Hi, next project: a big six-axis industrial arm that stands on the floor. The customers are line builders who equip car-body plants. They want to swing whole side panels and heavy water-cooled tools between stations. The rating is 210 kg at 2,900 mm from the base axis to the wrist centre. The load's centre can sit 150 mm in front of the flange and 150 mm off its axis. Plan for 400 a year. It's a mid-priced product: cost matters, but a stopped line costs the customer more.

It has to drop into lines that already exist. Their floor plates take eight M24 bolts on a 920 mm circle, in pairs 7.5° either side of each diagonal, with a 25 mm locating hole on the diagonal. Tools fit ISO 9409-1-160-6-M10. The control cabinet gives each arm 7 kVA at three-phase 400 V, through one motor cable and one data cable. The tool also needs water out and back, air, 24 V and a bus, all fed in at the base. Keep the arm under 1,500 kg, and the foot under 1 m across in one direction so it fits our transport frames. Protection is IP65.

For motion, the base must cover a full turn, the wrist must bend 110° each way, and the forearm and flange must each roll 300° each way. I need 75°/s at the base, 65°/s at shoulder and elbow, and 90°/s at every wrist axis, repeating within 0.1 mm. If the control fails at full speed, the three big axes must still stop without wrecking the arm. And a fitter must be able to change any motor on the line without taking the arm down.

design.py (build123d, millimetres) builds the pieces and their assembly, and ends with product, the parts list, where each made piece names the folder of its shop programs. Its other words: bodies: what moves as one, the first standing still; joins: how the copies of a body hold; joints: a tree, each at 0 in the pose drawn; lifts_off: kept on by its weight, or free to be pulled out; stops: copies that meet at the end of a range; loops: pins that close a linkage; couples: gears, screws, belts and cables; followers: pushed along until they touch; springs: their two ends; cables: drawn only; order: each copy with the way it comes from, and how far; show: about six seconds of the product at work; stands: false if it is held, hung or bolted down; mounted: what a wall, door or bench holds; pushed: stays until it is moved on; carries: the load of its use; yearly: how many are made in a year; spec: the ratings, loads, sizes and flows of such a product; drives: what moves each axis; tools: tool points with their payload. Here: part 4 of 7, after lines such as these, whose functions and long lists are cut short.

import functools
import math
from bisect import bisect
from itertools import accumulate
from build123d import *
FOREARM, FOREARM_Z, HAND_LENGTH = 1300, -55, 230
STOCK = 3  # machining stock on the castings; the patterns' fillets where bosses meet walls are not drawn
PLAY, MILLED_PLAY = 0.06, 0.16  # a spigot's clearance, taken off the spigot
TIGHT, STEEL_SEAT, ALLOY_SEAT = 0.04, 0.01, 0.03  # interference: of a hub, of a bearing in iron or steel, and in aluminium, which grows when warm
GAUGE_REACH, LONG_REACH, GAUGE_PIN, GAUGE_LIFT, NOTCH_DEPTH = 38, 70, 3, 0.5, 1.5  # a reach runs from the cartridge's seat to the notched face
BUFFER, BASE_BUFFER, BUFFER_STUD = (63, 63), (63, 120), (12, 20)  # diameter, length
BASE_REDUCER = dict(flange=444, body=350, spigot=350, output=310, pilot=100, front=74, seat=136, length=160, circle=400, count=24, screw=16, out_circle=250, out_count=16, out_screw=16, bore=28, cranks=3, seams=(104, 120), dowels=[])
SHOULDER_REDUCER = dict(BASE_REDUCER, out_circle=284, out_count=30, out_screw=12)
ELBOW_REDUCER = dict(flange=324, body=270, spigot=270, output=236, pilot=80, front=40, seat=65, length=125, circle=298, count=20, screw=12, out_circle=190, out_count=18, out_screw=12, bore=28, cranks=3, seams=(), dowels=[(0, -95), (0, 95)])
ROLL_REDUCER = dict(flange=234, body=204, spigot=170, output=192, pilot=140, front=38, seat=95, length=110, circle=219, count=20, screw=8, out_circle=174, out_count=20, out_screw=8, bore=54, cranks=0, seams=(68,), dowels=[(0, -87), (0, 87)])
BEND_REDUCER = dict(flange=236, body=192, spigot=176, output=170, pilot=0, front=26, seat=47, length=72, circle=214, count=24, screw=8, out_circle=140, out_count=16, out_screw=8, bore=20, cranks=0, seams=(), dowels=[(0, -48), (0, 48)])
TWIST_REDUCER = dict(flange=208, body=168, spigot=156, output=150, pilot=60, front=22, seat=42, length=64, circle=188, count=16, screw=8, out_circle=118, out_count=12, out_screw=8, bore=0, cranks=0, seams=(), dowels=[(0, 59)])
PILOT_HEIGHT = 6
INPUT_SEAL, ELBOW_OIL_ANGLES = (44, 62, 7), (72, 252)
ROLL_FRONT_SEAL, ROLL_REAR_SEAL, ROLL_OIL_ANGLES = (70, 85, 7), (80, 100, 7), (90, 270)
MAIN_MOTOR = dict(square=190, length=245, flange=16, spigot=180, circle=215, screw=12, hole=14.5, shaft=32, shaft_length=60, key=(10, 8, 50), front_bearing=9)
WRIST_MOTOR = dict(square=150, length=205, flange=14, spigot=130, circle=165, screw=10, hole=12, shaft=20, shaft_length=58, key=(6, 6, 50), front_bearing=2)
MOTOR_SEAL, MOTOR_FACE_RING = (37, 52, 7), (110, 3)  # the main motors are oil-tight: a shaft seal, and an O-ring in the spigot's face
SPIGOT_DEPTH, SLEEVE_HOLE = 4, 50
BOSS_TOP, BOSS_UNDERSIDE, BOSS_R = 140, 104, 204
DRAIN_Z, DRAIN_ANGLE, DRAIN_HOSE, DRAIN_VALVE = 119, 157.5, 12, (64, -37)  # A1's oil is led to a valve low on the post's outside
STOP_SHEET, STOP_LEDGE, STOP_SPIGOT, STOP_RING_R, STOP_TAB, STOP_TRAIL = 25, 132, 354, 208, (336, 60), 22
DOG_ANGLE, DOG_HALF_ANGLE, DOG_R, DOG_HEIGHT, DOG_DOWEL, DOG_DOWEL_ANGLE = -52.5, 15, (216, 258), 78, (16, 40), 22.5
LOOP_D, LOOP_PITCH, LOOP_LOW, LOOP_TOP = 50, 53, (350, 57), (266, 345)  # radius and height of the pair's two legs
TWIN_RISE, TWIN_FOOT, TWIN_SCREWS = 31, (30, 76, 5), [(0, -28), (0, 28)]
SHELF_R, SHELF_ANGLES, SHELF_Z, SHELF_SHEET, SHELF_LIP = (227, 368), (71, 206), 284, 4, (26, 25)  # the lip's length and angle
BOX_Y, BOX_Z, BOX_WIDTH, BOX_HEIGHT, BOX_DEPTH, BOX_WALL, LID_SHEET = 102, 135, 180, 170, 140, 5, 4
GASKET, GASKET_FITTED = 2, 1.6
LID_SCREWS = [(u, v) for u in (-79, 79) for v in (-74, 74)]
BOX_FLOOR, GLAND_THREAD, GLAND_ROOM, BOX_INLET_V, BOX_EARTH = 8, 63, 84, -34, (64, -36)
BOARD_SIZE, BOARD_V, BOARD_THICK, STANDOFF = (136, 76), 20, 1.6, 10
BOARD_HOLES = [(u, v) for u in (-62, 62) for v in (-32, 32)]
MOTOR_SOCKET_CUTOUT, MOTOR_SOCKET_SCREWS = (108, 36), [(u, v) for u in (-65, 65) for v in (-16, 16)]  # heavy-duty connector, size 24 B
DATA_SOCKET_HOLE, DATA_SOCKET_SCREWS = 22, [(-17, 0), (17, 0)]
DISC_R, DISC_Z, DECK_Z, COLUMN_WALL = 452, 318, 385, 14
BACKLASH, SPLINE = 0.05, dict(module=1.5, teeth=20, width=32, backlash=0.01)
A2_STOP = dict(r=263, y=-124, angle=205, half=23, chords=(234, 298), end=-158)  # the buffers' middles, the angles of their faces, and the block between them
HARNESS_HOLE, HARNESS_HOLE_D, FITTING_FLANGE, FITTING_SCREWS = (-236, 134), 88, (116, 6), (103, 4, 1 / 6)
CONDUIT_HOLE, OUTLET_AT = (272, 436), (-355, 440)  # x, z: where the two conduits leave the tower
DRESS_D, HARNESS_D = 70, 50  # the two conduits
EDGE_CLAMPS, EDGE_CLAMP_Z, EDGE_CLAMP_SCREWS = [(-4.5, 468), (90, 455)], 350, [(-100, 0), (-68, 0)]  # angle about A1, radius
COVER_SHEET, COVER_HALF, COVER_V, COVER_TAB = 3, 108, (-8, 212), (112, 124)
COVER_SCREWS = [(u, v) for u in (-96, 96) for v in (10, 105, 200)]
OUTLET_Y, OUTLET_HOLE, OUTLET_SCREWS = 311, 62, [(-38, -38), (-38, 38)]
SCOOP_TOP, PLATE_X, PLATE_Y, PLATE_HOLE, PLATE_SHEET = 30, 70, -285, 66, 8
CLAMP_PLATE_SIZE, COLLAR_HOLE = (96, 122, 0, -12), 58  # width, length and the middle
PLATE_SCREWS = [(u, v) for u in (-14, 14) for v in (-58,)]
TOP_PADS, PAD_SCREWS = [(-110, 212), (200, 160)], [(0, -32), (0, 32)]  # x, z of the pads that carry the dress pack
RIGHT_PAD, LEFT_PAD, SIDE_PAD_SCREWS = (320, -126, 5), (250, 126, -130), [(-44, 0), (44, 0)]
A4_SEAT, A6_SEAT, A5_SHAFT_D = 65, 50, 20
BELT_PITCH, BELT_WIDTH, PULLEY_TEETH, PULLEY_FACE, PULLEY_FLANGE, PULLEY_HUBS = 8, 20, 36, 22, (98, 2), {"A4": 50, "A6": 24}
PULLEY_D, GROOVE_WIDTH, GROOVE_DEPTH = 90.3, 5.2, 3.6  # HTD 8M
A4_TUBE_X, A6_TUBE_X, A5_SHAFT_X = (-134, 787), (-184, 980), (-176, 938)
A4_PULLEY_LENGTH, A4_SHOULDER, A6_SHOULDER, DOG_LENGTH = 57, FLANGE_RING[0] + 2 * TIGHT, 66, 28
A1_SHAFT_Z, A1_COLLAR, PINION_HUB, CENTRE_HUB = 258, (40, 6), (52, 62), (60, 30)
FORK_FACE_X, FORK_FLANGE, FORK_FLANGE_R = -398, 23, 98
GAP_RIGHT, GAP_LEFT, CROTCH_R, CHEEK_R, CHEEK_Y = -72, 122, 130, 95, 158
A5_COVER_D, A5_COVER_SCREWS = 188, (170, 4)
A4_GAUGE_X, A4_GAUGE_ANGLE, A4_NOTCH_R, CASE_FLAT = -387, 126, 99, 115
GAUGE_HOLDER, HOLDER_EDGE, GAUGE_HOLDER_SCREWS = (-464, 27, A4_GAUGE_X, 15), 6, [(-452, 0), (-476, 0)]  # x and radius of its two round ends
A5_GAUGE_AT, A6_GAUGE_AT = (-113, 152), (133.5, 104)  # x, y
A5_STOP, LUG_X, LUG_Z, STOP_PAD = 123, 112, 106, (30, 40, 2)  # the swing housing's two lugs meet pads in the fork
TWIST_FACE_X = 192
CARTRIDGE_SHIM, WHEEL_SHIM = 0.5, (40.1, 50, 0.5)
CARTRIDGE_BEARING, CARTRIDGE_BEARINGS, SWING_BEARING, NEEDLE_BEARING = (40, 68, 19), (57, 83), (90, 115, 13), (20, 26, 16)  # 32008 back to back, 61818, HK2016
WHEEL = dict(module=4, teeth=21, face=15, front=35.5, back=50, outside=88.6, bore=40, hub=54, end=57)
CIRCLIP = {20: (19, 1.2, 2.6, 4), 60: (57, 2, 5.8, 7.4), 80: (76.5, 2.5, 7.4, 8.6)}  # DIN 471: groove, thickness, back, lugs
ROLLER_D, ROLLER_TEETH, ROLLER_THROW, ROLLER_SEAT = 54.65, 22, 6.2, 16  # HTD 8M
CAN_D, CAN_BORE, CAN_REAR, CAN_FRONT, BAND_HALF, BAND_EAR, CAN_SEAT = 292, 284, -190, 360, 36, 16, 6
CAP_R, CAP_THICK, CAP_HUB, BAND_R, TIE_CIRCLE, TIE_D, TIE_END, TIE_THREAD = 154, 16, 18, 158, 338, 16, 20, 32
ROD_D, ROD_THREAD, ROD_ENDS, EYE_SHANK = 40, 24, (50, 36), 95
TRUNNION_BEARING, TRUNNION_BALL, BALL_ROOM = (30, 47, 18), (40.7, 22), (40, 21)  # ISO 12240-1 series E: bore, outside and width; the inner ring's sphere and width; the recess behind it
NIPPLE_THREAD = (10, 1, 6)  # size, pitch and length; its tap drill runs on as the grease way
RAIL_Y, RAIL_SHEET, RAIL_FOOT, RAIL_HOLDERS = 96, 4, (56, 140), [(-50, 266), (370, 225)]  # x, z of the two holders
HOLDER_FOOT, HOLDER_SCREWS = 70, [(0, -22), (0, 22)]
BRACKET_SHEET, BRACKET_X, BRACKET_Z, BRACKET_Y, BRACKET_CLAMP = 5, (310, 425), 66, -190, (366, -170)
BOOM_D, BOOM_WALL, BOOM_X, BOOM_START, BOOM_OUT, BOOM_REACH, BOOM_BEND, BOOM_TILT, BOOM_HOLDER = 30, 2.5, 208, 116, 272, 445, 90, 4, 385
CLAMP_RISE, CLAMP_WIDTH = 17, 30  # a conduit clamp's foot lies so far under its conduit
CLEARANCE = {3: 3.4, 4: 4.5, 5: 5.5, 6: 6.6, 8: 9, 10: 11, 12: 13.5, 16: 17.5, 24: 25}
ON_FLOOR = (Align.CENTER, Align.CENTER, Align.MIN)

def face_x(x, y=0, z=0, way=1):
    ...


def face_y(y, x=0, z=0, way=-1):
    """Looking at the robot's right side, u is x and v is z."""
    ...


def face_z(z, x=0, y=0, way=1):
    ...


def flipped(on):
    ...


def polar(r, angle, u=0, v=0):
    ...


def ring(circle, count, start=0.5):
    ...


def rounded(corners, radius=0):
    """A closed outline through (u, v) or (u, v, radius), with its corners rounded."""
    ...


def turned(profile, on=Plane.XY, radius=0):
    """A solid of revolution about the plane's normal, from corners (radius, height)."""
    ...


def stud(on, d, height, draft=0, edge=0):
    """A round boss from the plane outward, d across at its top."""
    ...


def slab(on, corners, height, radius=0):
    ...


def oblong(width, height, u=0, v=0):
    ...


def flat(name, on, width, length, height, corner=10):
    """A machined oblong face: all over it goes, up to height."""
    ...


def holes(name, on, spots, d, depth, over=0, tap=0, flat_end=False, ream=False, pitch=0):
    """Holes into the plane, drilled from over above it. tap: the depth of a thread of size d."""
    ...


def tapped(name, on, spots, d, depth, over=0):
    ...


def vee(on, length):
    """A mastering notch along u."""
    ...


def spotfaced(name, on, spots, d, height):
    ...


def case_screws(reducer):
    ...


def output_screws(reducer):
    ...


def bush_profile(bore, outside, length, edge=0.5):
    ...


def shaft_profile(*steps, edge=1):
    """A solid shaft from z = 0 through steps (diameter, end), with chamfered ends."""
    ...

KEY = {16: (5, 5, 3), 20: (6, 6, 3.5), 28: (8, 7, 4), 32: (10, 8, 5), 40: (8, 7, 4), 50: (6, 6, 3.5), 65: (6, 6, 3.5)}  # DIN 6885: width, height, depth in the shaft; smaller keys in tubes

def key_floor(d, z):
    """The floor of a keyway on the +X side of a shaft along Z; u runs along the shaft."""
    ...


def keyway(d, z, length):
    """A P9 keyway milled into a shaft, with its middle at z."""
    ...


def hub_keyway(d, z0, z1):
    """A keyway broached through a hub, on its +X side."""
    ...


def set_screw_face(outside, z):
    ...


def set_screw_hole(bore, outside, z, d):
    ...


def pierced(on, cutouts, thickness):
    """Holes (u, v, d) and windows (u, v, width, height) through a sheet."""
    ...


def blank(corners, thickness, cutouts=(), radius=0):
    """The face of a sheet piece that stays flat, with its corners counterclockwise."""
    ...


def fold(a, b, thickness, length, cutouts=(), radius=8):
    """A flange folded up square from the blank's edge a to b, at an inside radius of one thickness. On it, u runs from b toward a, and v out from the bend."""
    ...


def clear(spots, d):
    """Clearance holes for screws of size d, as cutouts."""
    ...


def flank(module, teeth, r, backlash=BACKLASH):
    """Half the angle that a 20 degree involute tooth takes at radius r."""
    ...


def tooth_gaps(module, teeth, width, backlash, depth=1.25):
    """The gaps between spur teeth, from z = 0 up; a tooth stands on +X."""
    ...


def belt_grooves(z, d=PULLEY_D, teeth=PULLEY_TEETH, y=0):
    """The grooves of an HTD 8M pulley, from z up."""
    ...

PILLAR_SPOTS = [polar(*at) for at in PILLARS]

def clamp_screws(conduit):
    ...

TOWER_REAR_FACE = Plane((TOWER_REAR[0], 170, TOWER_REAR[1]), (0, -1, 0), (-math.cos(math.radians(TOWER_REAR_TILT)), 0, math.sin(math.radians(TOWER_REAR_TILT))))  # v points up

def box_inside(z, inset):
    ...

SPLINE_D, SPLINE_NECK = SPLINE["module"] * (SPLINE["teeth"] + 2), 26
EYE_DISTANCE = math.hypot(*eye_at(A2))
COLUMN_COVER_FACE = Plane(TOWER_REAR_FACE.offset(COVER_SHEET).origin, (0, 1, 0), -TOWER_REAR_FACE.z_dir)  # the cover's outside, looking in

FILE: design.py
OUTLET_FACE = Plane((OUTLET_AT[0], OUTLET_Y + COVER_SHEET, OUTLET_AT[1]), COLUMN_COVER_FACE.z_dir, (0, 1, 0))


def make_column_cover():
    (low, high), edge = COVER_V, OUTLET_Y - TOWER_REAR_FACE.origin.Y - COVER_SHEET
    outlet, top = COLUMN_COVER_FACE.to_local_coords(OUTLET_FACE.origin), COVER_V[0] + COVER_TAB[0]
    u, v = top - outlet.Y, outlet.Z - 2 * COVER_SHEET
    with BuildPart() as cover:
        blank([(-COVER_HALF, low), (edge, low, 0), (edge, top, 0), (COVER_HALF, top + 20), (COVER_HALF, high), (-COVER_HALF, high)], COVER_SHEET, clear(COVER_SCREWS, 6), 10)
        fold((edge, low), (edge, top), COVER_SHEET, COVER_TAB[1], [(u, v, OUTLET_HOLE), *clear([(u + b, v + a) for a, b in OUTLET_SCREWS], 6)], 30)
    return cover.part


def lid(window, screws):
    with BuildPart() as cover:
        blank(oblong(BOX_WIDTH, BOX_HEIGHT), LID_SHEET, [(0, 0, *window), *clear(LID_SCREWS, 5)], 12)
        tapped("socket screws", face_z(LID_SHEET), screws, 4, LID_SHEET + 2)
    return cover.part


def make_motor_box_lid():
    return lid(MOTOR_SOCKET_CUTOUT, MOTOR_SOCKET_SCREWS)


def make_data_box_lid():
    return lid([DATA_SOCKET_HOLE], DATA_SOCKET_SCREWS)


def make_box_gasket():
    with BuildPart() as gasket:
        blank(oblong(BOX_WIDTH, BOX_HEIGHT), GASKET, clear(LID_SCREWS, 5), 12)
        add(Solid.extrude(Face(box_inside(-1, BOX_WALL)), (0, 0, GASKET + 2)), mode=Mode.SUBTRACT)
    return gasket.part


def stop_ring_outline():
    """The tab points along +X."""
    r, (end, width), bevel = STOP_RING_R, STOP_TAB, 8
    root = math.sqrt(r * r - (width / 2 + bevel) ** 2)
    tab = [(root, -width / 2 - bevel), (root + bevel, -width / 2), (end, -width / 2), (end, width / 2), (root + bevel, width / 2), (root, width / 2 + bevel)]
    return Wire([*Wire.make_polygon(tab, close=False).edges(), Edge.make_three_point_arc(tab[-1], (0, r), (-r, 0)), Edge.make_three_point_arc((-r, 0), (0, -r), tab[0])])


STOP_RING_BORE = STOP_SPIGOT + 1


def make_stop_ring():
    with BuildPart() as stop:
        add(Solid.extrude(Face(stop_ring_outline()), (0, 0, STOP_SHEET)))
        pierced(Plane.XY, [(0, 0, STOP_RING_BORE)], STOP_SHEET)
    return stop.part


DOG_SCREWS = [polar(BASE_REDUCER["circle"] / 2, k * 360 / BASE_REDUCER["count"]) for k in range(-2, 3)]


def dog_dowels(angle=0):
    """They take the blow off the reducer's screws."""
    return [polar(BASE_REDUCER["circle"] / 2, angle + side * DOG_DOWEL_ANGLE) for side in (1, -1)]


@functools.cache
def stop_dog_casting():
    """Its plate lies under five of the A1 reducer's screws, on z = 0; the dog stands on +X, and each of its flanks meets the ring's tab flat."""
    half, inner, lean = math.radians(DOG_HALF_ANGLE), BASE_REDUCER["body"] / 2 + 6, 1.5
    flanks = lambda grow: [(c + grow * (-1 if c == DOG_R[0] else 1), side * ((c * math.sin(half) - STOP_TAB[1] / 2) / math.cos(half) + grow)) for side in (1, -1) for c in DOG_R[::side]]
    edge = lambda grow: [polar(inner - grow, 12 * k) for k in (2, 1, 0, -1, -2)]
    ear = lambda grow, side: [polar(r, side * (36 + grow / 3)) for r in (inner - grow, 224 + grow)] + [(DOG_R[1] + 2 + grow, side * 50)]
    plate = lambda grow: [*edge(grow), *ear(grow, -1), *ear(grow, 1)[::-1]]
    with BuildPart() as dog:
        add(Solid.make_loft([face_z(z) * rounded(plate(grow), 6) for z, grow in ((-STOCK, 1), (STOP_SHEET + STOCK, 0))], True))
        add(Solid.make_loft([face_z(z) * rounded(flanks(grow), 4) for z, grow in ((STOP_SHEET, lean), (DOG_HEIGHT, 0))], True))
    return dog.part


def make_stop_dog():
    with BuildPart() as dog:
        add(stop_dog_casting())
        flat("joint face", face_z(0, 205, way=-1), 130, 290, STOCK + 1)
        spotfaced("screw seats", face_z(STOP_SHEET), DOG_SCREWS, 26, STOCK + 1)
        holes("screw holes", face_z(STOP_SHEET), DOG_SCREWS, CLEARANCE[16], STOP_SHEET + 1)
        holes("dowel holes", face_z(STOP_SHEET + STOCK), dog_dowels(), DOG_DOWEL[0], STOP_SHEET + STOCK + 2, ream=True)
    return dog.part


SHELF_ENDS = [Plane((0, 0, 0), polar(1, angle), polar(side, angle + 90)) for angle, side in zip(SHELF_ANGLES, (-1, 1))]  # u runs outward, and each faces its lip


def shelf_outline(lip=0):
    """lip: how far the blank runs on straight at each end."""
    (r0, r1), (a, b) = SHELF_R, SHELF_ANGLES
    ends = [Wire.make_polygon([on.from_local_coords((r, 0, out)) for r, out in ((r0, 0), *([(r0, lip), (r1, lip)] if lip else []), (r1, 0))], close=False) for on in SHELF_ENDS]
    return Wire([*[Edge.make_three_point_arc(*[polar(r, angle) for angle in (a, (a + b) / 2, b)]) for r in (r0, r1)], *ends[0].edges(), *ends[1].edges()])


def make_loop_shelf():
    (r0, r1), (length, angle) = SHELF_R, SHELF_LIP
    with BuildPart() as shelf:
        add(Solid.extrude(Face(shelf_outline()), (0, 0, SHELF_SHEET)))
        for on in SHELF_ENDS:
            edge = Face(Wire.make_polygon([on.x_dir * r + Vector(0, 0, z) for r, z in ((r0, 0), (r1, 0), (r1, SHELF_SHEET), (r0, SHELF_SHEET))]))
            bend = Axis((0, 0, -SHELF_SHEET), Vector(0, 0, 1).cross(on.z_dir))
            add([Solid.revolve(edge, angle, bend), Solid.extrude(edge, on.z_dir * length).rotate(bend, angle)])
        pierced(Plane.XY, clear(PILLAR_SPOTS, 6), SHELF_SHEET)
    return shelf.part


A5_COVER_SHEET = 3


def make_a5_cover():
    with BuildPart() as cover:
        Cylinder(A5_COVER_D / 2, A5_COVER_SHEET, align=ON_FLOOR)
        pierced(Plane.XY, clear(ring(*A5_COVER_SCREWS), 5), A5_COVER_SHEET)
    return cover.part


def make_clamp_plate():
    with BuildPart() as plate:
        blank(oblong(*CLAMP_PLATE_SIZE), PLATE_SHEET, [(0, 0, COLLAR_HOLE), *clear(PLATE_SCREWS, 8)], 8)
    return plate.part

RAIL_SLOPE = math.degrees(math.atan2(RAIL_HOLDERS[1][1] - RAIL_HOLDERS[0][1], RAIL_HOLDERS[1][0] - RAIL_HOLDERS[0][0]))
RAIL_SCREWS = [polar(v, RAIL_SLOPE, *at) for at in RAIL_HOLDERS for u, v in HOLDER_SCREWS]


def make_hose_rail():
    """The web stands along the arm, and two feet fold over onto its pads."""
    (x0, z0), (x1, z1), half, bend = *RAIL_HOLDERS, RAIL_FOOT[0] / 2, 2 * RAIL_SHEET
    feet = [((x - half, z + bend), (x + half, z + bend)) for x, z in TOP_PADS]
    windows = [(*polar(s, RAIL_SLOPE, x0, z0), 24) for s in (110, 210, 310)]
    with BuildPart() as rail:
        blank([(*feet[0][0], 0), (*feet[0][1], 0), (feet[0][1][0], z0 - 38, 3), (feet[1][0][0], z1 - 6), (*feet[1][0], 0), (*feet[1][1], 0), (feet[1][1][0], z1 - 14), (x1 + 44, z1 - 40), (x1 + 54, z1 + 24), (x0 - 60, z0 + 42), (feet[0][0][0], z0)],
              RAIL_SHEET, [*clear(RAIL_SCREWS, 8), *windows], 10)
        for a, b in feet:
            fold(a, b, RAIL_SHEET, RAIL_FOOT[1], clear([(half, RAIL_Y - bend - v) for u, v in PAD_SCREWS], 8))
    return rail.part


BRACKET_CLAMP_SEAT = face_z(BRACKET_Z, *BRACKET_CLAMP)


def make_clamp_bracket():
    (x0, x1), bend = [x - RIGHT_PAD[0] for x in BRACKET_X], 2 * BRACKET_SHEET
    edge = BRACKET_Z - RIGHT_PAD[2] - bend
    screws = [BRACKET_CLAMP_SEAT.from_local_coords(s) for s in clamp_screws(DRESS_D)]
    with BuildPart() as bracket:
        blank([(-60, -18), (60, -18), (x1, edge - 12), (x1, edge, 0), (x0, edge, 0), (x0, edge - 12, 3), (-60, 18)], BRACKET_SHEET, clear(SIDE_PAD_SCREWS, 8), 10)
        fold((x1, edge), (x0, edge), BRACKET_SHEET, RIGHT_PAD[1] - bend - BRACKET_Y, clear([(s.X - BRACKET_X[0], RIGHT_PAD[1] - bend - s.Y) for s in screws], 6))
    return bracket.part


def make_hose_boom():
    with BuildPart() as boom:
        with BuildLine():
            FilletPolyline((BOOM_START, 0), (BOOM_OUT, 0), (BOOM_OUT, BOOM_REACH), radius=BOOM_BEND)
        with BuildSketch(face_x(BOOM_START)):
            Circle(BOOM_D / 2)
            Circle(BOOM_D / 2 - BOOM_WALL, mode=Mode.SUBTRACT)
        sweep()
    return boom.part


def make_resolver_board():
    with BuildPart() as board:
        with BuildSketch():
            Rectangle(*BOARD_SIZE)
            with Locations(*BOARD_HOLES):
                Circle(1.6, mode=Mode.SUBTRACT)
        extrude(amount=BOARD_THICK)
    return board.part


# ================================================================ standard parts
CAP_HEAD = {3: (5.5, 2.5), 4: (7, 3), 5: (8.5, 4), 6: (10, 5), 8: (13, 6), 10: (16, 8), 12: (18, 10), 16: (24, 14), 20: (30, 17)}  # ISO 4762: head, socket
BUTTON_HEAD = {5: (9.5, 2.75, 3), 6: (10.5, 3.3, 4)}  # ISO 7380: head, height, socket
NUT = {6: (10, 5.2), 10: (16, 8.4), 16: (24, 14.8), 24: (36, 21.5)}  # ISO 4032: across flats, height


def hexagon(on, across, height):
    return slab(on, ring(across / math.cos(math.pi / 6), 6, 0), height)


def shank(d, length):
    return [(0, -length), (d / 2 - 0.5, -length), (d / 2, 0.5 - length), (d / 2, 0)]


def make_cap_screw(d, length):
    head, socket = CAP_HEAD[d]
    with BuildPart() as screw:
        add(turned([*shank(d, length), (head / 2, 0), (head / 2, 0.9 * d), (head / 2 - 0.09 * d, d), (0, d)]))
        add(hexagon(face_z(0.45 * d), socket, d), mode=Mode.SUBTRACT)
    return screw.part


FLANGED_HEAD = {8: 17, 12: 24}  # its flange spreads the load on aluminium


def make_flange_screw(d, length):
    with BuildPart() as screw:
        add([make_cap_screw(d, length), turned([(0, 0), (FLANGED_HEAD[d] / 2, 0), (FLANGED_HEAD[d] / 2, 0.12 * d), (CAP_HEAD[d][0] / 2, 0.25 * d), (0, 0.25 * d)])])
    return screw.part


def make_button_screw(d, length):
    head, height, socket = BUTTON_HEAD[d]
    with BuildPart() as screw:
        add(turned([*shank(d, length), (head / 2, 0), (head / 2, 0.2 * height), (0.4 * head, 0.7 * height, d), (0.6 * socket, height), (0, height)]))
        add(hexagon(face_z(0.3 * height), socket, d), mode=Mode.SUBTRACT)
    return screw.part


def make_set_screw(d, length):
    with BuildPart() as screw:
        add(turned([*shank(d, length), (0, 0)]))
        add(hexagon(face_z(-0.4 * length), d / 2, d), mode=Mode.SUBTRACT)
    return screw.part


def make_stud(d, length):
    with BuildPart() as rod:
        add(turned([*shank(d, length), (0, 0)]))
    return rod.part


def make_nut(d):
    across, height = NUT[d]
    with BuildPart() as nut:
        add(hexagon(Plane.XY, across, height))
        add(turned([(d / 2, 0), (across / 2, 0), (0.6 * across, 0.08 * across), (0.6 * across, height - 0.08 * across), (across / 2, height), (d / 2, height)]), mode=Mode.INTERSECT)
    return nut.part


def make_lock_nut(d):
    """ISO 7040."""
    across, height = NUT[d]
    with BuildPart() as nut:
        add(make_nut(d))
        add(turned([(d / 2, height), (0.47 * across, height), (0.47 * across, height + 0.2 * d), (0.4 * across, height + 0.3 * d), (d / 2, height + 0.3 * d)]))
    return nut.part


def make_dowel(d, length):
    with BuildPart() as pin:
        add(turned(shaft_profile((d, length), edge=d / 10)))
    return pin.part


def make_key(shaft, length):
    with BuildPart() as key:
        with BuildSketch():
            SlotOverall(length, KEY[shaft][0])
        extrude(amount=KEY[shaft][1])
    return key.part


def hoop(inner, outer, z0, z1):
    """A plain ring between two radii."""
    return turned([(inner, z0), (outer, z0), (outer, z1), (inner, z1)])


def make_ring(bore, outside, length):
    """Bushes, washers and needle bearings."""
    with BuildPart() as bush:
        add(turned(bush_profile(bore, outside, length, 0.3)))
    return bush.part


def make_shim(bore, outside, thickness):
    with BuildPart() as shim:
        add(hoop(bore / 2, outside / 2, 0, thickness))
    return shim.part


TAPER_RACE = [(31.5, 4.5), (27.8, 19)]  # a 32008's outer raceway


def make_cone():
    """A tapered roller bearing's inner ring with its rollers, from its back."""
    r, width, ((r0, z0), (r1, z1)) = CARTRIDGE_BEARING[0] / 2, CARTRIDGE_BEARING[2], TAPER_RACE
    with BuildPart() as cone:
        add(turned([(r + 0.3, 0), (r + 7, 0), (r + 7, 3), (r0 - 0.04, z0), (r1 - 0.04, z1), (r + 0.3, width), (r, width - 0.3), (r, 0.3)]))
    return cone.part


def make_cup():
    r, width, start = CARTRIDGE_BEARING[1] / 2, CARTRIDGE_BEARING[2], TAPER_RACE[0][1]
    with BuildPart() as cup:
        add(turned([*TAPER_RACE, (r - 0.3, width), (r, width - 0.3), (r, start)]))
    return cup.part


def raceway(bore, outside, width):
    """Where a ball bearing's inner ring meets the balls."""
    r = bore / 2 + (outside - bore) / 6
    return [(r, width), (r, 0.75 * width), (r - (outside - bore) / 16, 0.5 * width), (r, 0.25 * width), (r, 0)]


def make_inner_ring(bore, outside, width):
    with BuildPart() as inner:
        add(turned([(bore / 2 + 0.3, 0), (bore / 2, 0.3), (bore / 2, width - 0.3), (bore / 2 + 0.3, width), *raceway(bore, outside, width)]))
    return inner.part


def make_outer_ring(bore, outside, width):
    """With its balls and seals."""
    R, lip = outside / 2, outside / 2 - (outside - bore) / 6
    with BuildPart() as outer:
        add(turned([(lip, 0.5), (lip, 0), (R - 0.3, 0), (R, 0.3), (R, width - 0.3), (R - 0.3, width), (lip, width), (lip, width - 0.5), *[(r + 0.04, min(max(z, 0.5), width - 0.5)) for r, z in raceway(bore, outside, width)]]))
    return outer.part


def make_ball_seat():
    """A spherical plain bearing's outer ring, with its liner and seals, about the sphere's centre."""
    with BuildPart() as outer:
        Cylinder(TRUNNION_BEARING[1] / 2, TRUNNION_BEARING[2])
        chamfer(outer.edges().filter_by(GeomType.CIRCLE), 0.6)
        Sphere(TRUNNION_BALL[0] / 2 + 0.02, mode=Mode.SUBTRACT)
    return outer.part


def make_ball():
    """That bearing's inner ring."""
    with BuildPart() as inner:
        Sphere(TRUNNION_BALL[0] / 2)
        add(turned(bush_profile(*TRUNNION_BEARING[:2], TRUNNION_BALL[1], 0.6), face_z(-TRUNNION_BALL[1] / 2)), mode=Mode.INTERSECT)
    return inner.part


def lip_seal(bore, outside, width):
    r, h = bore / 2, (outside - bore) / 2
    return turned([(r + a * h, b * width) for a, b in [(0.93, 0), (1, 0.1), (1, 0.9), (0.93, 1), (0.72, 1), (0.72, 0.28), (0.25, 0.28), (0.25, 0.95), (0.15, 0.95), (0, 0.72), (0.13, 0.28), (0.14, 0)]])


def make_shaft_seal(size):
    with BuildPart() as seal:
        add(lip_seal(*size))
    return seal.part


def make_o_ring(bore, cord):
    with BuildPart() as o_ring:
        Torus((bore + cord) / 2, cord / 2)
    return o_ring.part


def make_circlip(d):
    """DIN 471, as it lies in its groove."""
    groove, thick, back, lugs = CIRCLIP[d]
    inner, eye = groove / 2, lugs / 5
    with BuildPart() as clip:
        with BuildSketch():
            Circle(inner + lugs)
            Rectangle(2.6 * lugs, 2 * d, align=(Align.CENTER, Align.MAX), mode=Mode.INTERSECT)
            with Locations((0, back / 5)):
                Circle(inner + 0.8 * back)
            Circle(inner, mode=Mode.SUBTRACT)
            Rectangle(0.8 * lugs, 2 * d, align=(Align.CENTER, Align.MAX), mode=Mode.SUBTRACT)
            with Locations(*[(side * 0.85 * lugs, -inner - 0.4 * lugs) for side in (1, -1)]):
                Circle(eye, mode=Mode.SUBTRACT)
        extrude(amount=thick)
    return clip.part


GROOVE_SCREW = Rot(0, 0, 180 / PULLEY_TEETH)  # a wrist pulley's set screw stands in the groove opposite its keyway


def make_pulley(bore, boss):
    """A slide fit, without flanges, so that it and its belt go on and off by hand; its teeth begin at z = 0."""
    r = bore / 2 + 0.02
    with BuildPart() as pulley:
        add(hoop(r, PULLEY_D / 2, 0, PULLEY_FACE))
        belt_grooves(0)
        add(hoop(r, bore / 2 + 8, -boss, PULLEY_FACE + PULLEY_FLANGE[1]))
        hub_keyway(bore, -boss, PULLEY_FACE + PULLEY_FLANGE[1])
        add(GROOVE_SCREW * stud(flipped(set_screw_face(PULLEY_D, PULLEY_FACE / 2)), 5, (PULLEY_D - bore) / 2 + 1), mode=Mode.SUBTRACT)
    return pulley.part


PULLEY_HUB_D, PULLEY_SCREW_Z = 44, -6


def make_motor_pulley(axis):
    """With a flange and a hub toward the motor, and a lead-in for the belt; its teeth begin at z = 0."""
    (flange, thick), bore, hub = PULLEY_FLANGE, WRIST_MOTOR["shaft"], PULLEY_HUBS[axis]
    with BuildPart() as pulley:
        add(turned([(bore / 2 + 0.01, 0), (PULLEY_D / 2, 0), (PULLEY_D / 2, PULLEY_FACE - 1), (PULLEY_D / 2 - 1, PULLEY_FACE), (bore / 2 + 0.01, PULLEY_FACE)]))
        belt_grooves(0)
        add(hoop(bore / 2 + 0.01, flange / 2, -thick, 0))
        add(hoop(bore / 2 + 0.01, PULLEY_HUB_D / 2, -thick - hub, -thick))
        hub_keyway(bore, -thick - hub, PULLEY_FACE + thick)
        set_screw_hole(bore, PULLEY_HUB_D, PULLEY_SCREW_Z, 6)
    return pulley.part


def make_tension_roller():
    """From its screw's axis; turning the eccentric hub swings the toothed, flanged roller out from -Y. Hub and roller are drawn as one"""
    r, end = ROLLER_D / 2, PULLEY_FACE + 4
    with BuildPart() as roller:
        add(turned([(0, 0), (16, 0), (16, 0.5), (r + 4, 0.5), (r + 4, 2), (r, 2), (r, end - 2), (r + 4, end - 2), (r + 4, end - 0.5), (16, end - 0.5), (16, end), (0, end)], face_z(0, 0, -ROLLER_THROW)))
        belt_grooves(2, ROLLER_D, ROLLER_TEETH, -ROLLER_THROW)
        spotfaced("screw seat", face_z(ROLLER_SEAT), [(0, 0)], 14, end)
        holes("screw hole", face_z(ROLLER_SEAT), [(0, 0)], 8.4, end)
        add(hexagon(face_z(end - 8, 0, -14), 6, 8), mode=Mode.SUBTRACT)
    return roller.part


def make_belt(centres):
    """Round two like pulleys, at the origin and on +X."""
    pitch_r, land, tooth, depth = PULLEY_TEETH * BELT_PITCH / (2 * math.pi), PULLEY_D / 2, 2.3, 3.2
    runs = [Location((x, side * land), 90 * side + 90) for x in range(BELT_PITCH // 2, centres, BELT_PITCH) for side in (1, -1)]
    turns = [Location(polar(land, a, 0 if 90 < a < 270 else centres), a + 90) for a in [(k + 0.5) * 360 / PULLEY_TEETH for k in range(PULLEY_TEETH)]]
    with BuildPart() as belt:
        with BuildSketch(face_z((PULLEY_FACE - BELT_WIDTH) / 2)):
            with Locations((centres / 2, 0)):
                SlotCenterToCenter(centres, 2 * pitch_r + 3.1)
                SlotCenterToCenter(centres, 2 * land, mode=Mode.SUBTRACT)
            with Locations(*runs, *turns):
                Polygon((-tooth, -0.5), (tooth, -0.5), (tooth, 1.5), (1.1, depth), (-1.1, depth), (-tooth, 1.5), align=None)
        extrude(amount=BELT_WIDTH)
    return belt.part


def make_mitre_gear(gear):
    """Straight bevel teeth on a 45 degree cone from the origin; one stands on +X."""
    module, teeth, root2 = gear["module"], gear["teeth"], math.sqrt(2)
    pitch = module * teeth / 2
    small, virtual = 1 - gear["face"] / (pitch * root2), teeth * root2
    cone = lambda h, scale=1: ((pitch + h / root2) * scale, (pitch - h / root2) * scale)  # h above the pitch cone, on the back cone
    tip, root = module - (cone(module)[0] - gear["outside"] / 2) * root2, -1.25 * module

    def gap(scale):
        points = []
        for side in (1, -1):
            for h in (root, -0.6 * module, 0, 0.6 * module, 1.2 * module)[::side]:
                r, z = cone(h, scale)
                points.append((*polar(r, side * (180 / teeth - flank(module, virtual, pitch * root2 + h) * root2)), z))
        return Wire.make_polygon([Vector(x, y, z) * (2 * pitch * scale / (x + z)) for x, y, z in points])

    cutter = Solid.make_loft([gap(small - 0.08), gap(1.04)], True)
    with BuildPart() as wheel:
        add(turned([(gear["bore"] / 2, gear["front"]), (cone(root - 1, small)[0], gear["front"]), cone(0.95 * module, small), cone(tip), cone(pitch * root2 - gear["back"] * root2), (gear["hub"] / 2, gear["back"]), (gear["hub"] / 2, gear["end"]), (gear["bore"] / 2, gear["end"])]))
        add([Rot(0, 0, (k + 0.5) * 360 / teeth) * cutter for k in range(teeth)], mode=Mode.SUBTRACT)
        hub_keyway(gear["bore"], 0, gear["end"])
    return wheel.part


# ================================================================ reducers inside
def zones(reducer):
    """The radii and heights that a reducer's parts share."""
    length, large = reducer["length"], reducer["cranks"] > 0
    plate, bearing, inside = 1.5 * reducer["out_screw"] + 6, round(0.15 * length), min(reducer["body"], reducer["spigot"]) / 2 - (11 if large else 7)
    rear = length - 3 - (round(0.14 * length) if large else 1)
    return dict(plate=plate, bearing=bearing, inside=inside, journal=inside - bearing + 1, discs=(plate + bearing + 1, rear - bearing - 4), rear=rear, lip=(reducer["body"] + reducer["output"]) / 4,
                core=22 if large else max(reducer["bore"] / 2 + 8, 20), pin=round(inside / 16), posts=ring(1.18 * inside, 3 if large else 6), post=inside / (5 if large else 12), cranks=ring(1.12 * inside, 3, 0) if large else [])


TWIST_NOSE = TWIST_FACE_X - WHEEL["end"] - 3
ROLL_SOCKET = (FORK_FACE_X + FOREARM - A4_TUBE_X[1] - 1, FORK_FACE_X + FOREARM - A4_TUBE_X[1] + DOG_LENGTH)


def rim_face(reducer, angle, z):
    """On a case's rim, looking out; u runs along the axis."""
    return Plane((*polar(reducer["flange"] / 2, angle), z), (0, 0, 1), polar(1, angle))


def rim_ports(reducer):
    angles = ELBOW_OIL_ANGLES if reducer is ELBOW_REDUCER else ROLL_OIL_ANGLES if reducer is ROLL_REDUCER else ()
    return [rim_face(reducer, a, reducer["front"] + 12.5) for a in angles]


def rear_seal(reducer):
    return INPUT_SEAL if reducer is ELBOW_REDUCER else ROLL_REAR_SEAL if reducer is ROLL_REDUCER else None


CARRIER_FLOOR = 4  # closes the middle of the A5 and A6 reducers' outputs
CASE_FLAT_FACE, CASE_FLAT_SCREWS = Plane(Rot(0, 0, A4_GAUGE_ANGLE) * face_y(-CASE_FLAT).location), [(0, FORK_FACE_X - x) for x, y in GAUGE_HOLDER_SCREWS]


def make_reducer_case(reducer):
    """With the ring of pins that the discs roll in."""
    z, body, flange, spigot, front, length = zones(reducer), reducer["body"] / 2, reducer["flange"] / 2, (reducer["spigot"] - PLAY) / 2, reducer["front"], reducer["length"]
    seams = [c for s in reducer["seams"] for c in ((flange, s - 1), (flange - 1, s), (flange, s + 1))]
    groove = [(spigot, reducer["seat"] + 4), (spigot - 2.4, reducer["seat"] + 4), (spigot - 2.4, reducer["seat"] + 8), (spigot, reducer["seat"] + 8)]
    nose, seal = [(z["core"] + 0.05, length)], rear_seal(reducer)
    if reducer is TWIST_REDUCER:
        nose = [(40, length), (31, TWIST_NOSE), (z["core"] + 0.05, TWIST_NOSE)]
    if seal:
        r, end = seal[1] / 2, length + seal[2] + 2
        nose = [(r + 5, length), (r + 5, end), (r, end), (r, length + 0.5), (z["core"] + 0.05, length + 0.5)]
    with BuildPart() as case:
        add(turned([(z["lip"], 2), (body - 1, 2), (body, 3), (body, front), (flange - 1, front), (flange, front + 1), *seams, (flange, reducer["seat"] - 1), (flange - 1, reducer["seat"]), (spigot, reducer["seat"]), *groove, (spigot, length - 1), (spigot - 1, length),
                    *nose, (z["core"] + 0.05, length - 3), (z["inside"], length - 3), (z["inside"], z["plate"] + 1), (z["lip"], z["plate"] + 1)]))
        add([stud(face_z(z["discs"][0], u, v), z["pin"], z["discs"][1] - z["discs"][0]) for u, v in ring(2 * z["inside"], 40)])
        holes("screw holes", face_z(front, way=-1), case_screws(reducer), CLEARANCE[reducer["screw"]], reducer["seat"] - front, flat_end=True)
        if reducer is BASE_REDUCER:
            holes("dowel holes", face_z(front, way=-1), dog_dowels(-DOG_ANGLE), DOG_DOWEL[0], DOG_DOWEL[1] / 2 + 2, flat_end=True)
        if not seal:
            holes("oil ways", face_z(length), ring(2 * z["inside"] - 30, 12), 20, 3, flat_end=True)
        for on in rim_ports(reducer):
            add([stud(flipped(on).offset(-1), 16, 13), stud(flipped(on), 5, flange - z["inside"] + 1)], mode=Mode.SUBTRACT)
        if reducer in (SHOULDER_REDUCER, ELBOW_REDUCER):  # the mastering notches of A2, A3 and A5, the flat for A4's gauge and the hole for A6's are made to order
            add(vee(rim_face(reducer, A2_STOP["angle"] if reducer is SHOULDER_REDUCER else 90, front + 9), 18), mode=Mode.SUBTRACT)
        if reducer is BEND_REDUCER:
            lug = face_z(GAP_LEFT - A5_GAUGE_AT[1] + GAUGE_REACH, A5_GAUGE_AT[0], way=-1)
            add(slab(flipped(lug), oblong(9, 12), front + 1 - lug.origin.Z, 1) - vee(lug, 12))
        if reducer is ROLL_REDUCER:
            add(slab(CASE_FLAT_FACE, oblong(60, 2 * length), 4), mode=Mode.SUBTRACT)
            holes("holder screws", CASE_FLAT_FACE, CASE_FLAT_SCREWS, 6, 12, flat_end=True)
        if reducer is TWIST_REDUCER:
            add(stud(face_x(z["inside"] - 2, 0, TWIST_FACE_X - A6_GAUGE_AT[0]), GAUGE_PIN + 2, 12), mode=Mode.SUBTRACT)
    return case.part


def face_ring(reducer):
    """The bore of the O-ring that seals a large reducer's output face."""
    return reducer["pilot"] + 20


def carrier_holes(reducer):
    """A2's motor is screwed through the column's wall into the carrier."""
    return output_screws(reducer) + (ring(MAIN_MOTOR["circle"], 4) if reducer is SHOULDER_REDUCER else [])


def make_reducer_carrier(reducer):
    """The output: two plates on posts, which turn in the main bearings."""
    z, r, pilot = zones(reducer), reducer["output"] / 2, (reducer["pilot"] - PLAY) / 2
    bore, journal, (first, last) = z["core"] + (4 if reducer["cranks"] else 0.05), z["journal"] - 0.04, z["discs"]
    boss = [(bore, -PILOT_HEIGHT), (pilot - 1, -PILOT_HEIGHT), (pilot, 1 - PILOT_HEIGHT), (pilot, 0)] if reducer["pilot"] else [(bore, 0)]
    with BuildPart() as carrier:
        add(turned([*boss, (r - 1, 0), (r, 1), (r, z["plate"]), (journal, z["plate"]), (journal, first - 0.5), (bore, first - 0.5)]))
        add(turned([(z["core"] + 0.05, last + 0.5), (journal, last + 0.5), (journal, z["rear"] - 3), (journal + 4, z["rear"] - 3), (journal + 4, z["rear"]), (z["core"] + 0.05, z["rear"])]))
        add([stud(face_z(first - 1, u, v), 2 * z["post"], last - first + 2) for u, v in z["posts"]])
        if z["cranks"]:
            holes("crank bearings", face_z(z["rear"]), z["cranks"], z["inside"] / 4, z["rear"] - z["plate"] - 2, flat_end=True)
            add(hoop(face_ring(reducer) / 2, face_ring(reducer) / 2 + 4, 0, 2.3), mode=Mode.SUBTRACT)
        elif reducer is ROLL_REDUCER:
            add(stud(face_z(-PILOT_HEIGHT), ROLL_FRONT_SEAL[1], PILOT_HEIGHT + 3 + ROLL_FRONT_SEAL[2]), mode=Mode.SUBTRACT)
        else:
            add(stud(Plane.XY, 2 * bore + 2, CARRIER_FLOOR))
        holes("output screws", face_z(0, way=-1), carrier_holes(reducer), reducer["out_screw"], z["plate"] - 2, flat_end=True)
        if reducer["dowels"]:
            holes("dowel holes", face_z(0, way=-1), reducer["dowels"], reducer["out_screw"], z["plate"] - 4, flat_end=True)
        if reducer is TWIST_REDUCER:
            add(vee(Plane((journal + 4, 0, z["rear"]), (0, 0, 1), (1, 0, 0)), 6), mode=Mode.SUBTRACT)
    return carrier.part


def make_reducer_bearing(reducer):
    z = zones(reducer)
    with BuildPart() as bearing:
        add(make_outer_ring(2 * z["journal"] - z["bearing"], 2 * z["inside"], z["bearing"] - 0.1) - stud(Plane.XY, 2 * z["journal"], z["bearing"]))
    return bearing.part


def make_reducer_disc(reducer):
    z, lobes = zones(reducer), 39
    tip = z["inside"] - z["pin"] / 2 - 0.5
    wave = [polar(tip - z["pin"] / 4 * (0, 1, 2, 1)[k % 4], k * 90 / lobes) for k in range(-1, 4 * lobes)]
    with BuildPart() as disc:
        with BuildSketch():
            add(Face(Wire([Edge.make_three_point_arc(*wave[k:k + 3]) for k in range(0, 4 * lobes, 2)])))
            Circle(z["core"] + 4.5, mode=Mode.SUBTRACT)
            with Locations(*z["posts"]):
                Circle(z["post"] + (1.5 if z["cranks"] else 0), mode=Mode.SUBTRACT)
            if z["cranks"]:
                with Locations(*z["cranks"]):
                    Circle(z["inside"] / 6, mode=Mode.SUBTRACT)
        extrude(amount=(z["discs"][1] - z["discs"][0]) / 2 - 0.25)
    return disc.part


def make_reducer_crank(reducer):
    """With its planet wheel."""
    z = zones(reducer)
    journal, throw, wheel, (first, last) = z["inside"] / 8, z["inside"] / 6, 0.56 * z["inside"] - z["core"] - 2.5, z["discs"]
    with BuildPart() as crank:
        add(turned([(0, z["plate"] + 2), (journal, z["plate"] + 2), (journal, first), (throw, first), (throw, last), (journal, last), (journal, z["rear"] + 1), (min(wheel, 0.43 * z["inside"]), z["rear"] + 1), (min(wheel, 0.43 * z["inside"]), reducer["length"] - 4), (0, reducer["length"] - 4)]))
    return crank.part


TWIST_KEY = (WHEEL["bore"], TWIST_FACE_X - (WHEEL["front"] + WHEEL["end"]) / 2, 18)


def make_reducer_input(reducer):
    """The sun wheel of a large reducer, the crankshaft of a small one."""
    z, bore, length = zones(reducer), (reducer["bore"] - 2 * STEEL_SEAT * (reducer is BEND_REDUCER)) / 2, reducer["length"]
    r, (first, last) = z["core"], z["discs"]
    with BuildPart() as shaft:
        if z["cranks"]:
            end = length + (INPUT_SEAL[2] + 3) * (reducer is ELBOW_REDUCER)
            add(turned([(bore, last - 3), (r + 2, last - 3), (r + 2, last + 0.45), (r, last + 0.45), (r, z["rear"] + 0.05), (r + 2, z["rear"] + 0.05), (r + 2, length - 4), (r, length - 4), (r, end), (bore, end)]))
            if reducer is BASE_REDUCER:
                add(stud(face_z(last - 3), SPLINE_D + 0.3, length), mode=Mode.SUBTRACT)
                add([up(A1_SHAFT_Z - BOSS_TOP) * tooth for tooth in tooth_gaps(**{**SPLINE, "backlash": 0}, depth=1)])
            else:
                hub_keyway(reducer["bore"], 0, end)
            if reducer is ELBOW_REDUCER:  # blind toward the oil
                add(stud(face_z(last - 3), 2 * r, 4))
        else:
            end = TWIST_FACE_X - WHEEL["front"] if reducer is TWIST_REDUCER else length + 2
            start = 2 if reducer is ROLL_REDUCER else CARRIER_FLOOR + 1
            add(turned([(bore, start), (r, start), (r, first - 0.45), (r + 4, first - 0.45), (r + 4, last + 0.45), (r, last + 0.45), (r, end), (bore, end)]))
        if reducer is BEND_REDUCER:
            hub_keyway(reducer["bore"], 0, length + 2)
        if reducer is TWIST_REDUCER:
            shoulder = TWIST_FACE_X - WHEEL["end"] - WHEEL_SHIM[2]
            add([hoop(r - 1, r + TIGHT / 2, shoulder, end), hoop(r - 1, WHEEL_SHIM[1] / 2, shoulder - 2, shoulder)])
            keyway(*TWIST_KEY)
        if reducer is ROLL_REDUCER:  # a socket with a dog, for the A4 tube
            tube, outside = A4_SEAT / 2, ROLL_REAR_SEAL[0] / 2
            add(turned([(bore, length + 1), (outside, length + 1), (outside, ROLL_SOCKET[1]), (tube + 3, ROLL_SOCKET[1]), (tube, ROLL_SOCKET[1] - 5), (tube, ROLL_SOCKET[0]), (bore, ROLL_SOCKET[0])]))
            add(slab(face_z(ROLL_SOCKET[0]), oblong(6, 8, tube - 2), DOG_LENGTH - 5))
    return shaft.part


def make_reducer_seal(reducer):
    with BuildPart() as seal:
        add(Pos(0, 0, 3) * lip_seal(reducer["output"] - 1.2, 2 * zones(reducer)["lip"] + 0.6, zones(reducer)["plate"] / 2))
    return seal.part


def make_reducer_o_ring(reducer):
    with BuildPart() as o_ring:
        with Locations((0, 0, reducer["seat"] + 6)):
            Torus((reducer["spigot"] - PLAY) / 2 - 0.9, 1.5)
    return o_ring.part


def make_reducer_face_ring(reducer):
    with BuildPart() as o_ring:
        with Locations((0, 0, 1.15)):
            Torus(face_ring(reducer) / 2 + 1.5, 1.5)
    return o_ring.part


# ================================================================ servo motors, from the flange's face inside
PLUG = dict(thread=23, depth=12, d=28, length=62, height=17)  # M23 circular connectors; height: of the socket's axis over the motor
POWER_PLUG = dict(thread=40, depth=14, d=46, length=80, height=25)  # M40, on the main motors
MOTOR_RING_FLOOR = 2.3 - SPIGOT_DEPTH  # of the O-ring's groove


def motor_zones(motor):
    length, r, front = motor["length"], motor["square"] / 2, motor["front_bearing"]
    return dict(room=r - 14, rotor=round(0.5 * r), journal=motor["shaft"] / 2 + 2.5, bearing=round(0.36 * r), bearings=(front, length - 78), stack=(front + 30, length - 88), brake=length - 58, resolver=length - 28)


def motor_sockets(motor):
    """The power socket and the resolver socket: each a face toward its plug, and that plug's sizes."""
    r, length = motor["square"] / 2, motor["length"]
    if motor is MAIN_MOTOR:
        return [(Plane((-r - plug["height"], y, length - z), (0, 0, 1), (0, 1, 0)), plug) for plug, y, z in ((POWER_PLUG, -18, 78), (PLUG, 0, 36))]
    return [(Plane((r + PLUG["height"], v, length - 48), (1, 0, 0), (0, 0, -1)), PLUG) for v in (-19, 19)]


def make_motor_housing(motor):
    z, r, length, flange = motor_zones(motor), motor["square"] / 2, motor["length"], motor["flange"]
    notch, spigot = motor["circle"] / 2 / math.sqrt(2) - CAP_HEAD[motor["screw"]][0] / 2 - 2, (motor["spigot"] - PLAY) / 2
    quarter = [(r, notch - 8, 5), (notch + 6, notch - 2, 3), (notch - 2, notch + 6, 3), (notch - 8, r, 5)]
    outline = [(*polar(math.hypot(u, v), math.degrees(math.atan2(v, u)) + 90 * k), corner) for k in range(4) for u, v, corner in quarter]
    front, rear, hole = z["bearings"][0] + 18, z["bearings"][1], z["journal"] + 1
    with BuildPart() as housing:
        add(slab(Plane.XY, oblong(2 * r, 2 * r), flange, 0.16 * r))
        add(turned([(0, 0.5 - SPIGOT_DEPTH), (spigot - 0.5, 0.5 - SPIGOT_DEPTH), (spigot, 1 - SPIGOT_DEPTH), (spigot, 0), (0, 0)]))
        add(slab(face_z(flange), outline, length - flange - 12))
        for height in (flange + 22, length - 84, length - 48):  # the seams of the end shields and the cover
            add(slab(face_z(height), oblong(4 * r, 4 * r), 1.5) - slab(face_z(height), [(0.985 * u, 0.985 * v, corner) for u, v, corner in outline], 1.5), mode=Mode.SUBTRACT)
        add(Solid.make_loft([face_z(height) * rounded([(scale * u, scale * v, corner) for u, v, corner in outline]) for height, scale in ((length - 12, 1), (length - 3, 0.9))], True))
        add(stud(face_z(length - 3), 0.4 * r, 3, 30))
        for on, plug in motor_sockets(motor):
            block = (plug["d"] + 2, 2 * plug["height"] + 4)
            add([slab(flipped(on), oblong(*block[::1 if motor is MAIN_MOTOR else -1]), plug["d"] + 4, 6), stud(on, plug["thread"], plug["depth"])])
        add(turned([(0, -SPIGOT_DEPTH), (hole, -SPIGOT_DEPTH), (hole, z["bearings"][0]), (z["bearing"], z["bearings"][0]), (z["bearing"], front), (z["room"], front), (z["room"], rear), (z["bearing"], rear), (z["bearing"], rear + 20),
                    (z["room"] - 8, rear + 20), (z["room"] - 8, z["resolver"]), (z["bearing"], z["resolver"]), (z["bearing"], length - 10), (0, length - 10)]), mode=Mode.SUBTRACT)
        holes("screw holes", face_z(flange), ring(motor["circle"], 4), motor["hole"], flange, flat_end=True)
        if motor is MAIN_MOTOR:
            groove = MOTOR_FACE_RING[0] / 2
            add([stud(face_z(-SPIGOT_DEPTH), MOTOR_SEAL[1], SPIGOT_DEPTH + 0.5 + MOTOR_SEAL[2]), hoop(groove, groove + 4, -SPIGOT_DEPTH, MOTOR_RING_FLOOR)], mode=Mode.SUBTRACT)
    return housing.part


def make_motor_rotor(motor):
    """Shaft with its key, magnets, and the brake's disc."""
    z, r, (first, last), key = motor_zones(motor), motor["shaft"] / 2, motor_zones(motor)["stack"], motor["key"]
    front, rear, journal, end = z["bearings"][0] + 18, z["bearings"][1], z["journal"], motor["shaft_length"]
    with BuildPart() as rotor:
        add(turned([(0, -end), (r - 1, -end), (r, 1 - end), (r, 0), (journal, 0), (journal, front + 0.05), (journal + 3, front + 0.05), (journal + 3, first), (z["rotor"], first), (z["rotor"], last), (journal + 3, last), (journal + 3, rear - 0.05),
                    (journal, rear - 0.05), (journal, z["brake"] + 22), (z["room"] - 14, z["brake"] + 22), (z["room"] - 14, z["brake"] + 27), (journal, z["brake"] + 27), (journal, motor["length"] - 12), (0, motor["length"] - 12)]))
        add(key_floor(motor["shaft"], -5 - key[2] / 2).location * make_key(motor["shaft"], key[2]))
    return rotor.part


def make_motor_stator(motor):
    """Laminations, with the windings' heads at both ends."""
    z, (first, last) = motor_zones(motor), motor_zones(motor)["stack"]
    inner, outer = z["rotor"] + 1, z["room"]
    with BuildPart() as stator:
        add(hoop(inner, outer, first, last))
        add(turned([(inner + 3, first - 9), (outer - 5, first - 9), (outer - 5, last + 9), (inner + 3, last + 9)], radius=5))
    return stator.part


def make_motor_bearing(motor):
    return make_ring(2 * motor_zones(motor)["journal"] + 0.06, 2 * motor_zones(motor)["bearing"], 18)


def make_motor_brake(motor):
    return make_ring(2 * motor_zones(motor)["journal"] + 8, 2 * motor_zones(motor)["room"] - 16, 21.7)


def make_motor_resolver(motor):
    return make_ring(2 * motor_zones(motor)["journal"] + 1, 2 * motor_zones(motor)["bearing"], 16)


def make_plug(size):
    """From the socket's shoulder, with its coupling nut and cable gland."""
    r, thread, depth, end = size["d"] / 2, size["thread"] / 2, size["depth"], size["length"]
    with BuildPart() as plug:
        add(turned([(thread, 0), (r, 0), (r, depth + 6), (r - 2, depth + 7), (r - 2, end - 16), (r - 1, end - 15), (r - 1, end - 6), (r - 5, end), (0, end), (0, depth + 1), (thread, depth + 1)]))
    return plug.part

# ================================================================ fittings
def make_buffer(size):
    """A crush tube between a steel foot and a steel cap; its hollow is not drawn"""
    r, length = size[0] / 2, size[1]
    with BuildPart() as buffer:
        add(turned([*shank(*BUFFER_STUD), (r, 0), (r, 4), (r - 2, 6), (r - 2, length - 10), (r, length - 8), (r, length - 1), (r - 1, length), (0, length)]))
    return buffer.part


def make_gauge(reach):
    """A zeroing cartridge under its cap. A spring holds its pin just clear, until the gauge presses it down; pin and body are drawn as one"""
    r, tip = GAUGE_PIN / 2, GAUGE_LIFT - reach
    with BuildPart() as gauge:
        add(turned([(0, tip), (r, tip + r), (r, -10), *shank(8, 10)[1:], (7, 0), (7, 13), (6, 14), (0, 14)]))
        add(hexagon(Plane.XY, 17, 5))
    return gauge.part


def make_oil_plug():
    with BuildPart() as plug:
        add(turned([*shank(16, 10), (0, 0)]))
        add(hexagon(face_z(-5), 8, 6), mode=Mode.SUBTRACT)
    return plug.part


def make_grease_nipple():
    """DIN 3405 A, with its funnel; the ball is not drawn"""
    d, pitch, length = NIPPLE_THREAD
    with BuildPart() as nipple:
        add([turned([*shank(d, length), (0, 0)]), hexagon(Plane.XY, 12, 3)])
        add(turned([(0, 0.5), (1.2, 0.5), (4, 3), (0, 3)]), mode=Mode.SUBTRACT)
    return nipple.part


SEALING_CAP, DRAIN_TAIL = 7, 26


def make_sealing_cap():
    """A steel cup in a thin rubber skin, which takes up the 0.3 of oversize; cup and skin are drawn as one"""
    r = SLEEVE_HOLE / 2 + 0.15
    with BuildPart() as cap:
        add(turned([(0, 0), (r, 0), (r, SEALING_CAP - 1), (r - 1, SEALING_CAP), (r - 2.5, SEALING_CAP), (r - 2.5, 2), (0, 2)]))
    return cap.part


POWER_LEADS, SIGNAL_D, EARTH_D = (15, 12), 8, 5  # 4 x 4 and 4 x 1.5 mm2, each with its brake's pair
MOTOR_GLAND = [*[(POWER_LEADS[k % 2], polar(16, 60 * k + 30)) for k in range(6)], (EARTH_D, (0, 0))]  # a hole for each lead
DATA_GLAND = [(SIGNAL_D, polar(16, 60 * k)) for k in range(6)]
GLAND_LENGTH, GLAND_NUT = 34, 6


def make_gland(leads):
    with BuildPart() as gland:
        add(turned([*shank(GLAND_THREAD, BOX_FLOOR + GLAND_NUT + 1), (32, 0), (32, GLAND_LENGTH - 5), (27, GLAND_LENGTH), (0, GLAND_LENGTH)]))
        add([hexagon(Plane.XY, 68, 8), hexagon(face_z(13), 68, 14)])
        add([stud(face_z(-20, u, v), d, 60) for d, (u, v) in leads], mode=Mode.SUBTRACT)
    return gland.part


def make_gland_nut():
    with BuildPart() as nut:
        add(hexagon(Plane.XY, 70, GLAND_NUT) - stud(Plane.XY, GLAND_THREAD, GLAND_NUT))
    return nut.part


def make_cable_bush():
    """From the deck's top; the leads rise through its bell mouth."""
    r, (flange, thick) = HARNESS_HOLE_D / 2 - 0.3, FITTING_FLANGE
    with BuildPart() as bush:
        add(turned([(r - 1, -COLUMN_WALL), (r, -COLUMN_WALL), (r, 0), (flange / 2, 0), (flange / 2, thick), (r - 2.5, thick, 2), (r - 2.5, -8, 20)]))
        holes("screw holes", face_z(thick), ring(*FITTING_SCREWS), CLEARANCE[6], thick + 1)
    return bush.part


def make_drain_fitting(valve=False):
    """M16 x 1.5, with a hose tail; the valve's tail lies beyond its thread, and its poppet is drawn as a plain floor"""
    tail, bore = DRAIN_HOSE / 2 - 1.5, DRAIN_HOSE / 2 - 2.5
    outer = [(9, 0), (9, 20), (8, 21), (5, 21), (5, 12), (0, 12), (0, 8), (bore, 8), (bore, -DRAIN_TAIL), (tail, -DRAIN_TAIL), (tail, -10)] if valve else [(tail, 0), (tail, DRAIN_TAIL), (bore, DRAIN_TAIL), (bore, -10)]
    with BuildPart() as fitting:
        add([turned([*shank(16, 10)[1:], *outer]), hexagon(Plane.XY, 19, 6) - stud(Plane.XY, 2 * bore, 6)])
    return fitting.part


def make_conduit_collar():
    """From the clamp plate's back; its lip catches behind the plate."""
    bore, r = HARNESS_D / 2, COLLAR_HOLE / 2 + 0.4
    with BuildPart() as collar:
        add(turned([(bore, -4), (r, -4), (r + 2, 0), (r, 0), (r, PLATE_SHEET), (r + 7, PLATE_SHEET), (r + 7, PLATE_SHEET + 4), (r + 3, PLATE_SHEET + 6), (r + 2, PLATE_SHEET + 20), (bore, PLATE_SHEET + 20)]))
    return collar.part


TERMINAL_PALM, TERMINAL_END, EARTH_WASHER = 1.7, (18, 0, 2.75), (6.4, 11, 0.7)  # the washer as pressed flat


def make_ring_terminal():
    """6 mm2, M6; the wire leaves along +X."""
    end, _, height = TERMINAL_END
    with BuildPart() as terminal:
        add(slab(Plane.XY, [(-5, -5, 4.5), (5, -5), (end - 6, -1.5), (end - 6, 1.5), (5, 5), (-5, 5, 4.5)], TERMINAL_PALM))
        add(stud(face_x(end - 8, z=height), 2 * height - 0.1, 8))
        add([stud(Plane.XY, 6.4, TERMINAL_PALM), stud(face_x(end - 6, z=height), 3.8, 6)], mode=Mode.SUBTRACT)
    return terminal.part


def make_stop_pad():
    with BuildPart() as stop:
        add(slab(Plane.XY, oblong(*STOP_PAD[:2]), STOP_PAD[2], 4))
    return stop.part


def make_cap_plug(hole):
    r = hole / 2 + 0.6
    with BuildPart() as plug:
        add(turned([(r - 3, -10), (r - 1.5, -10), (r, -8), (r, 0), (r + 3.5, 0), (r + 3.5, 1.5), (r + 1.5, 3), (0, 3), (0, 0), (r - 3, 0)]))
    return plug.part


BELLOWS_START = CAN_FRONT + CAP_THICK + CAP_HUB
BELLOWS_LENGTH = EYE_DISTANCE - EYE_SHANK - BELLOWS_START


def make_bellows():
    folds, wall = 10, 2
    step = (BELLOWS_LENGTH - 2 * wall) / (2 * folds)
    outside = [(24 + (k % 2) * (24 - 0.8 * k), wall + k * step) for k in range(2 * folds + 1)]
    with BuildPart() as bellows:
        add(turned([(21, 0), (24, 0), *outside, (24, BELLOWS_LENGTH), (21, BELLOWS_LENGTH), *[(r - 3, z) for r, z in outside[::-1]]]))
    return bellows.part


def conduit_ring(conduit, centre):
    """A clamp's ring, with its ribs, round a conduit along Y."""
    r, half = conduit / 2, CLAMP_WIDTH / 2
    return turned([(r, -half), (r + 11, -half), (r + 11, 4 - half), (r + 8, 4 - half), (r + 8, half - 4), (r + 11, half - 4), (r + 11, half), (r, half)], face_y(0, z=centre))


CLAMP_SEAT_RISE = 6  # of the screw heads, over the conduit's middle


def make_conduit_clamp(conduit):
    centre = conduit / 2 + CLAMP_RISE
    with BuildPart() as clamp:
        add(slab(Plane.XY, oblong(conduit + 32, CLAMP_WIDTH - 4), centre + CLAMP_SEAT_RISE, 5))
        add(conduit_ring(conduit, centre))
        add(stud(face_y(CLAMP_WIDTH, z=centre), conduit + 1, 2 * CLAMP_WIDTH), mode=Mode.SUBTRACT)
        spotfaced("screw seats", face_z(centre + CLAMP_SEAT_RISE), clamp_screws(conduit), 11, conduit)
        holes("screw holes", face_z(centre + CLAMP_SEAT_RISE), clamp_screws(conduit), CLEARANCE[6], conduit)
    return clamp.part


def make_twin_clamp():
    """For the loop's two conduits, which run along Y."""
    centres = [face_y(CLAMP_WIDTH / 2, side * LOOP_PITCH / 2, TWIN_RISE) for side in (1, -1)]
    with BuildPart() as clamp:
        add(slab(Plane.XY, oblong(*TWIN_FOOT[:2]), TWIN_FOOT[2], 5))
        add([slab(Plane.XY, oblong(TWIN_FOOT[0], CLAMP_WIDTH), TWIN_RISE), *[stud(on, LOOP_D + 8, CLAMP_WIDTH) for on in centres]])
        add([stud(on, LOOP_D + 0.6, CLAMP_WIDTH) for on in centres], mode=Mode.SUBTRACT)
        holes("screw holes", face_z(TWIN_FOOT[2]), TWIN_SCREWS, CLEARANCE[6], TWIN_FOOT[2])
    return clamp.part


EDGE_CLAMP_FOOT = 14


def make_edge_clamp():
    centre, tail = DRESS_D / 2 + CLAMP_RISE, EDGE_CLAMP_SCREWS[0][0] - 10
    with BuildPart() as clamp:
        add(slab(face_y(CLAMP_WIDTH / 2 - 2), [(tail, 0), (10, 0), (10, centre), (-44, centre), (-56, EDGE_CLAMP_FOOT), (tail, EDGE_CLAMP_FOOT)], CLAMP_WIDTH - 4, 3))
        add(conduit_ring(DRESS_D, centre))
        add(stud(face_y(CLAMP_WIDTH, z=centre), DRESS_D + 1, 2 * CLAMP_WIDTH), mode=Mode.SUBTRACT)
        holes("screw holes", face_z(EDGE_CLAMP_FOOT), EDGE_CLAMP_SCREWS, CLEARANCE[6], EDGE_CLAMP_FOOT)
    return clamp.part


HOLDER_ENDS, HOLDER_RIBS, HOLDER_NECK, HOSE_CLIP = (-76, 54), (2, 16, 30), 42, (12, 1)  # the clip: width, thickness


def make_hose_clip():
    """A worm-drive clip; its housing lies on +X."""
    width, thick = HOSE_CLIP
    with BuildPart() as clip:
        add([hoop(HOLDER_NECK, HOLDER_NECK + thick, 0, width), stud(face_y(12, HOLDER_NECK + 5.5, width / 2), 10, 24, 0, 1)])
    return clip.part
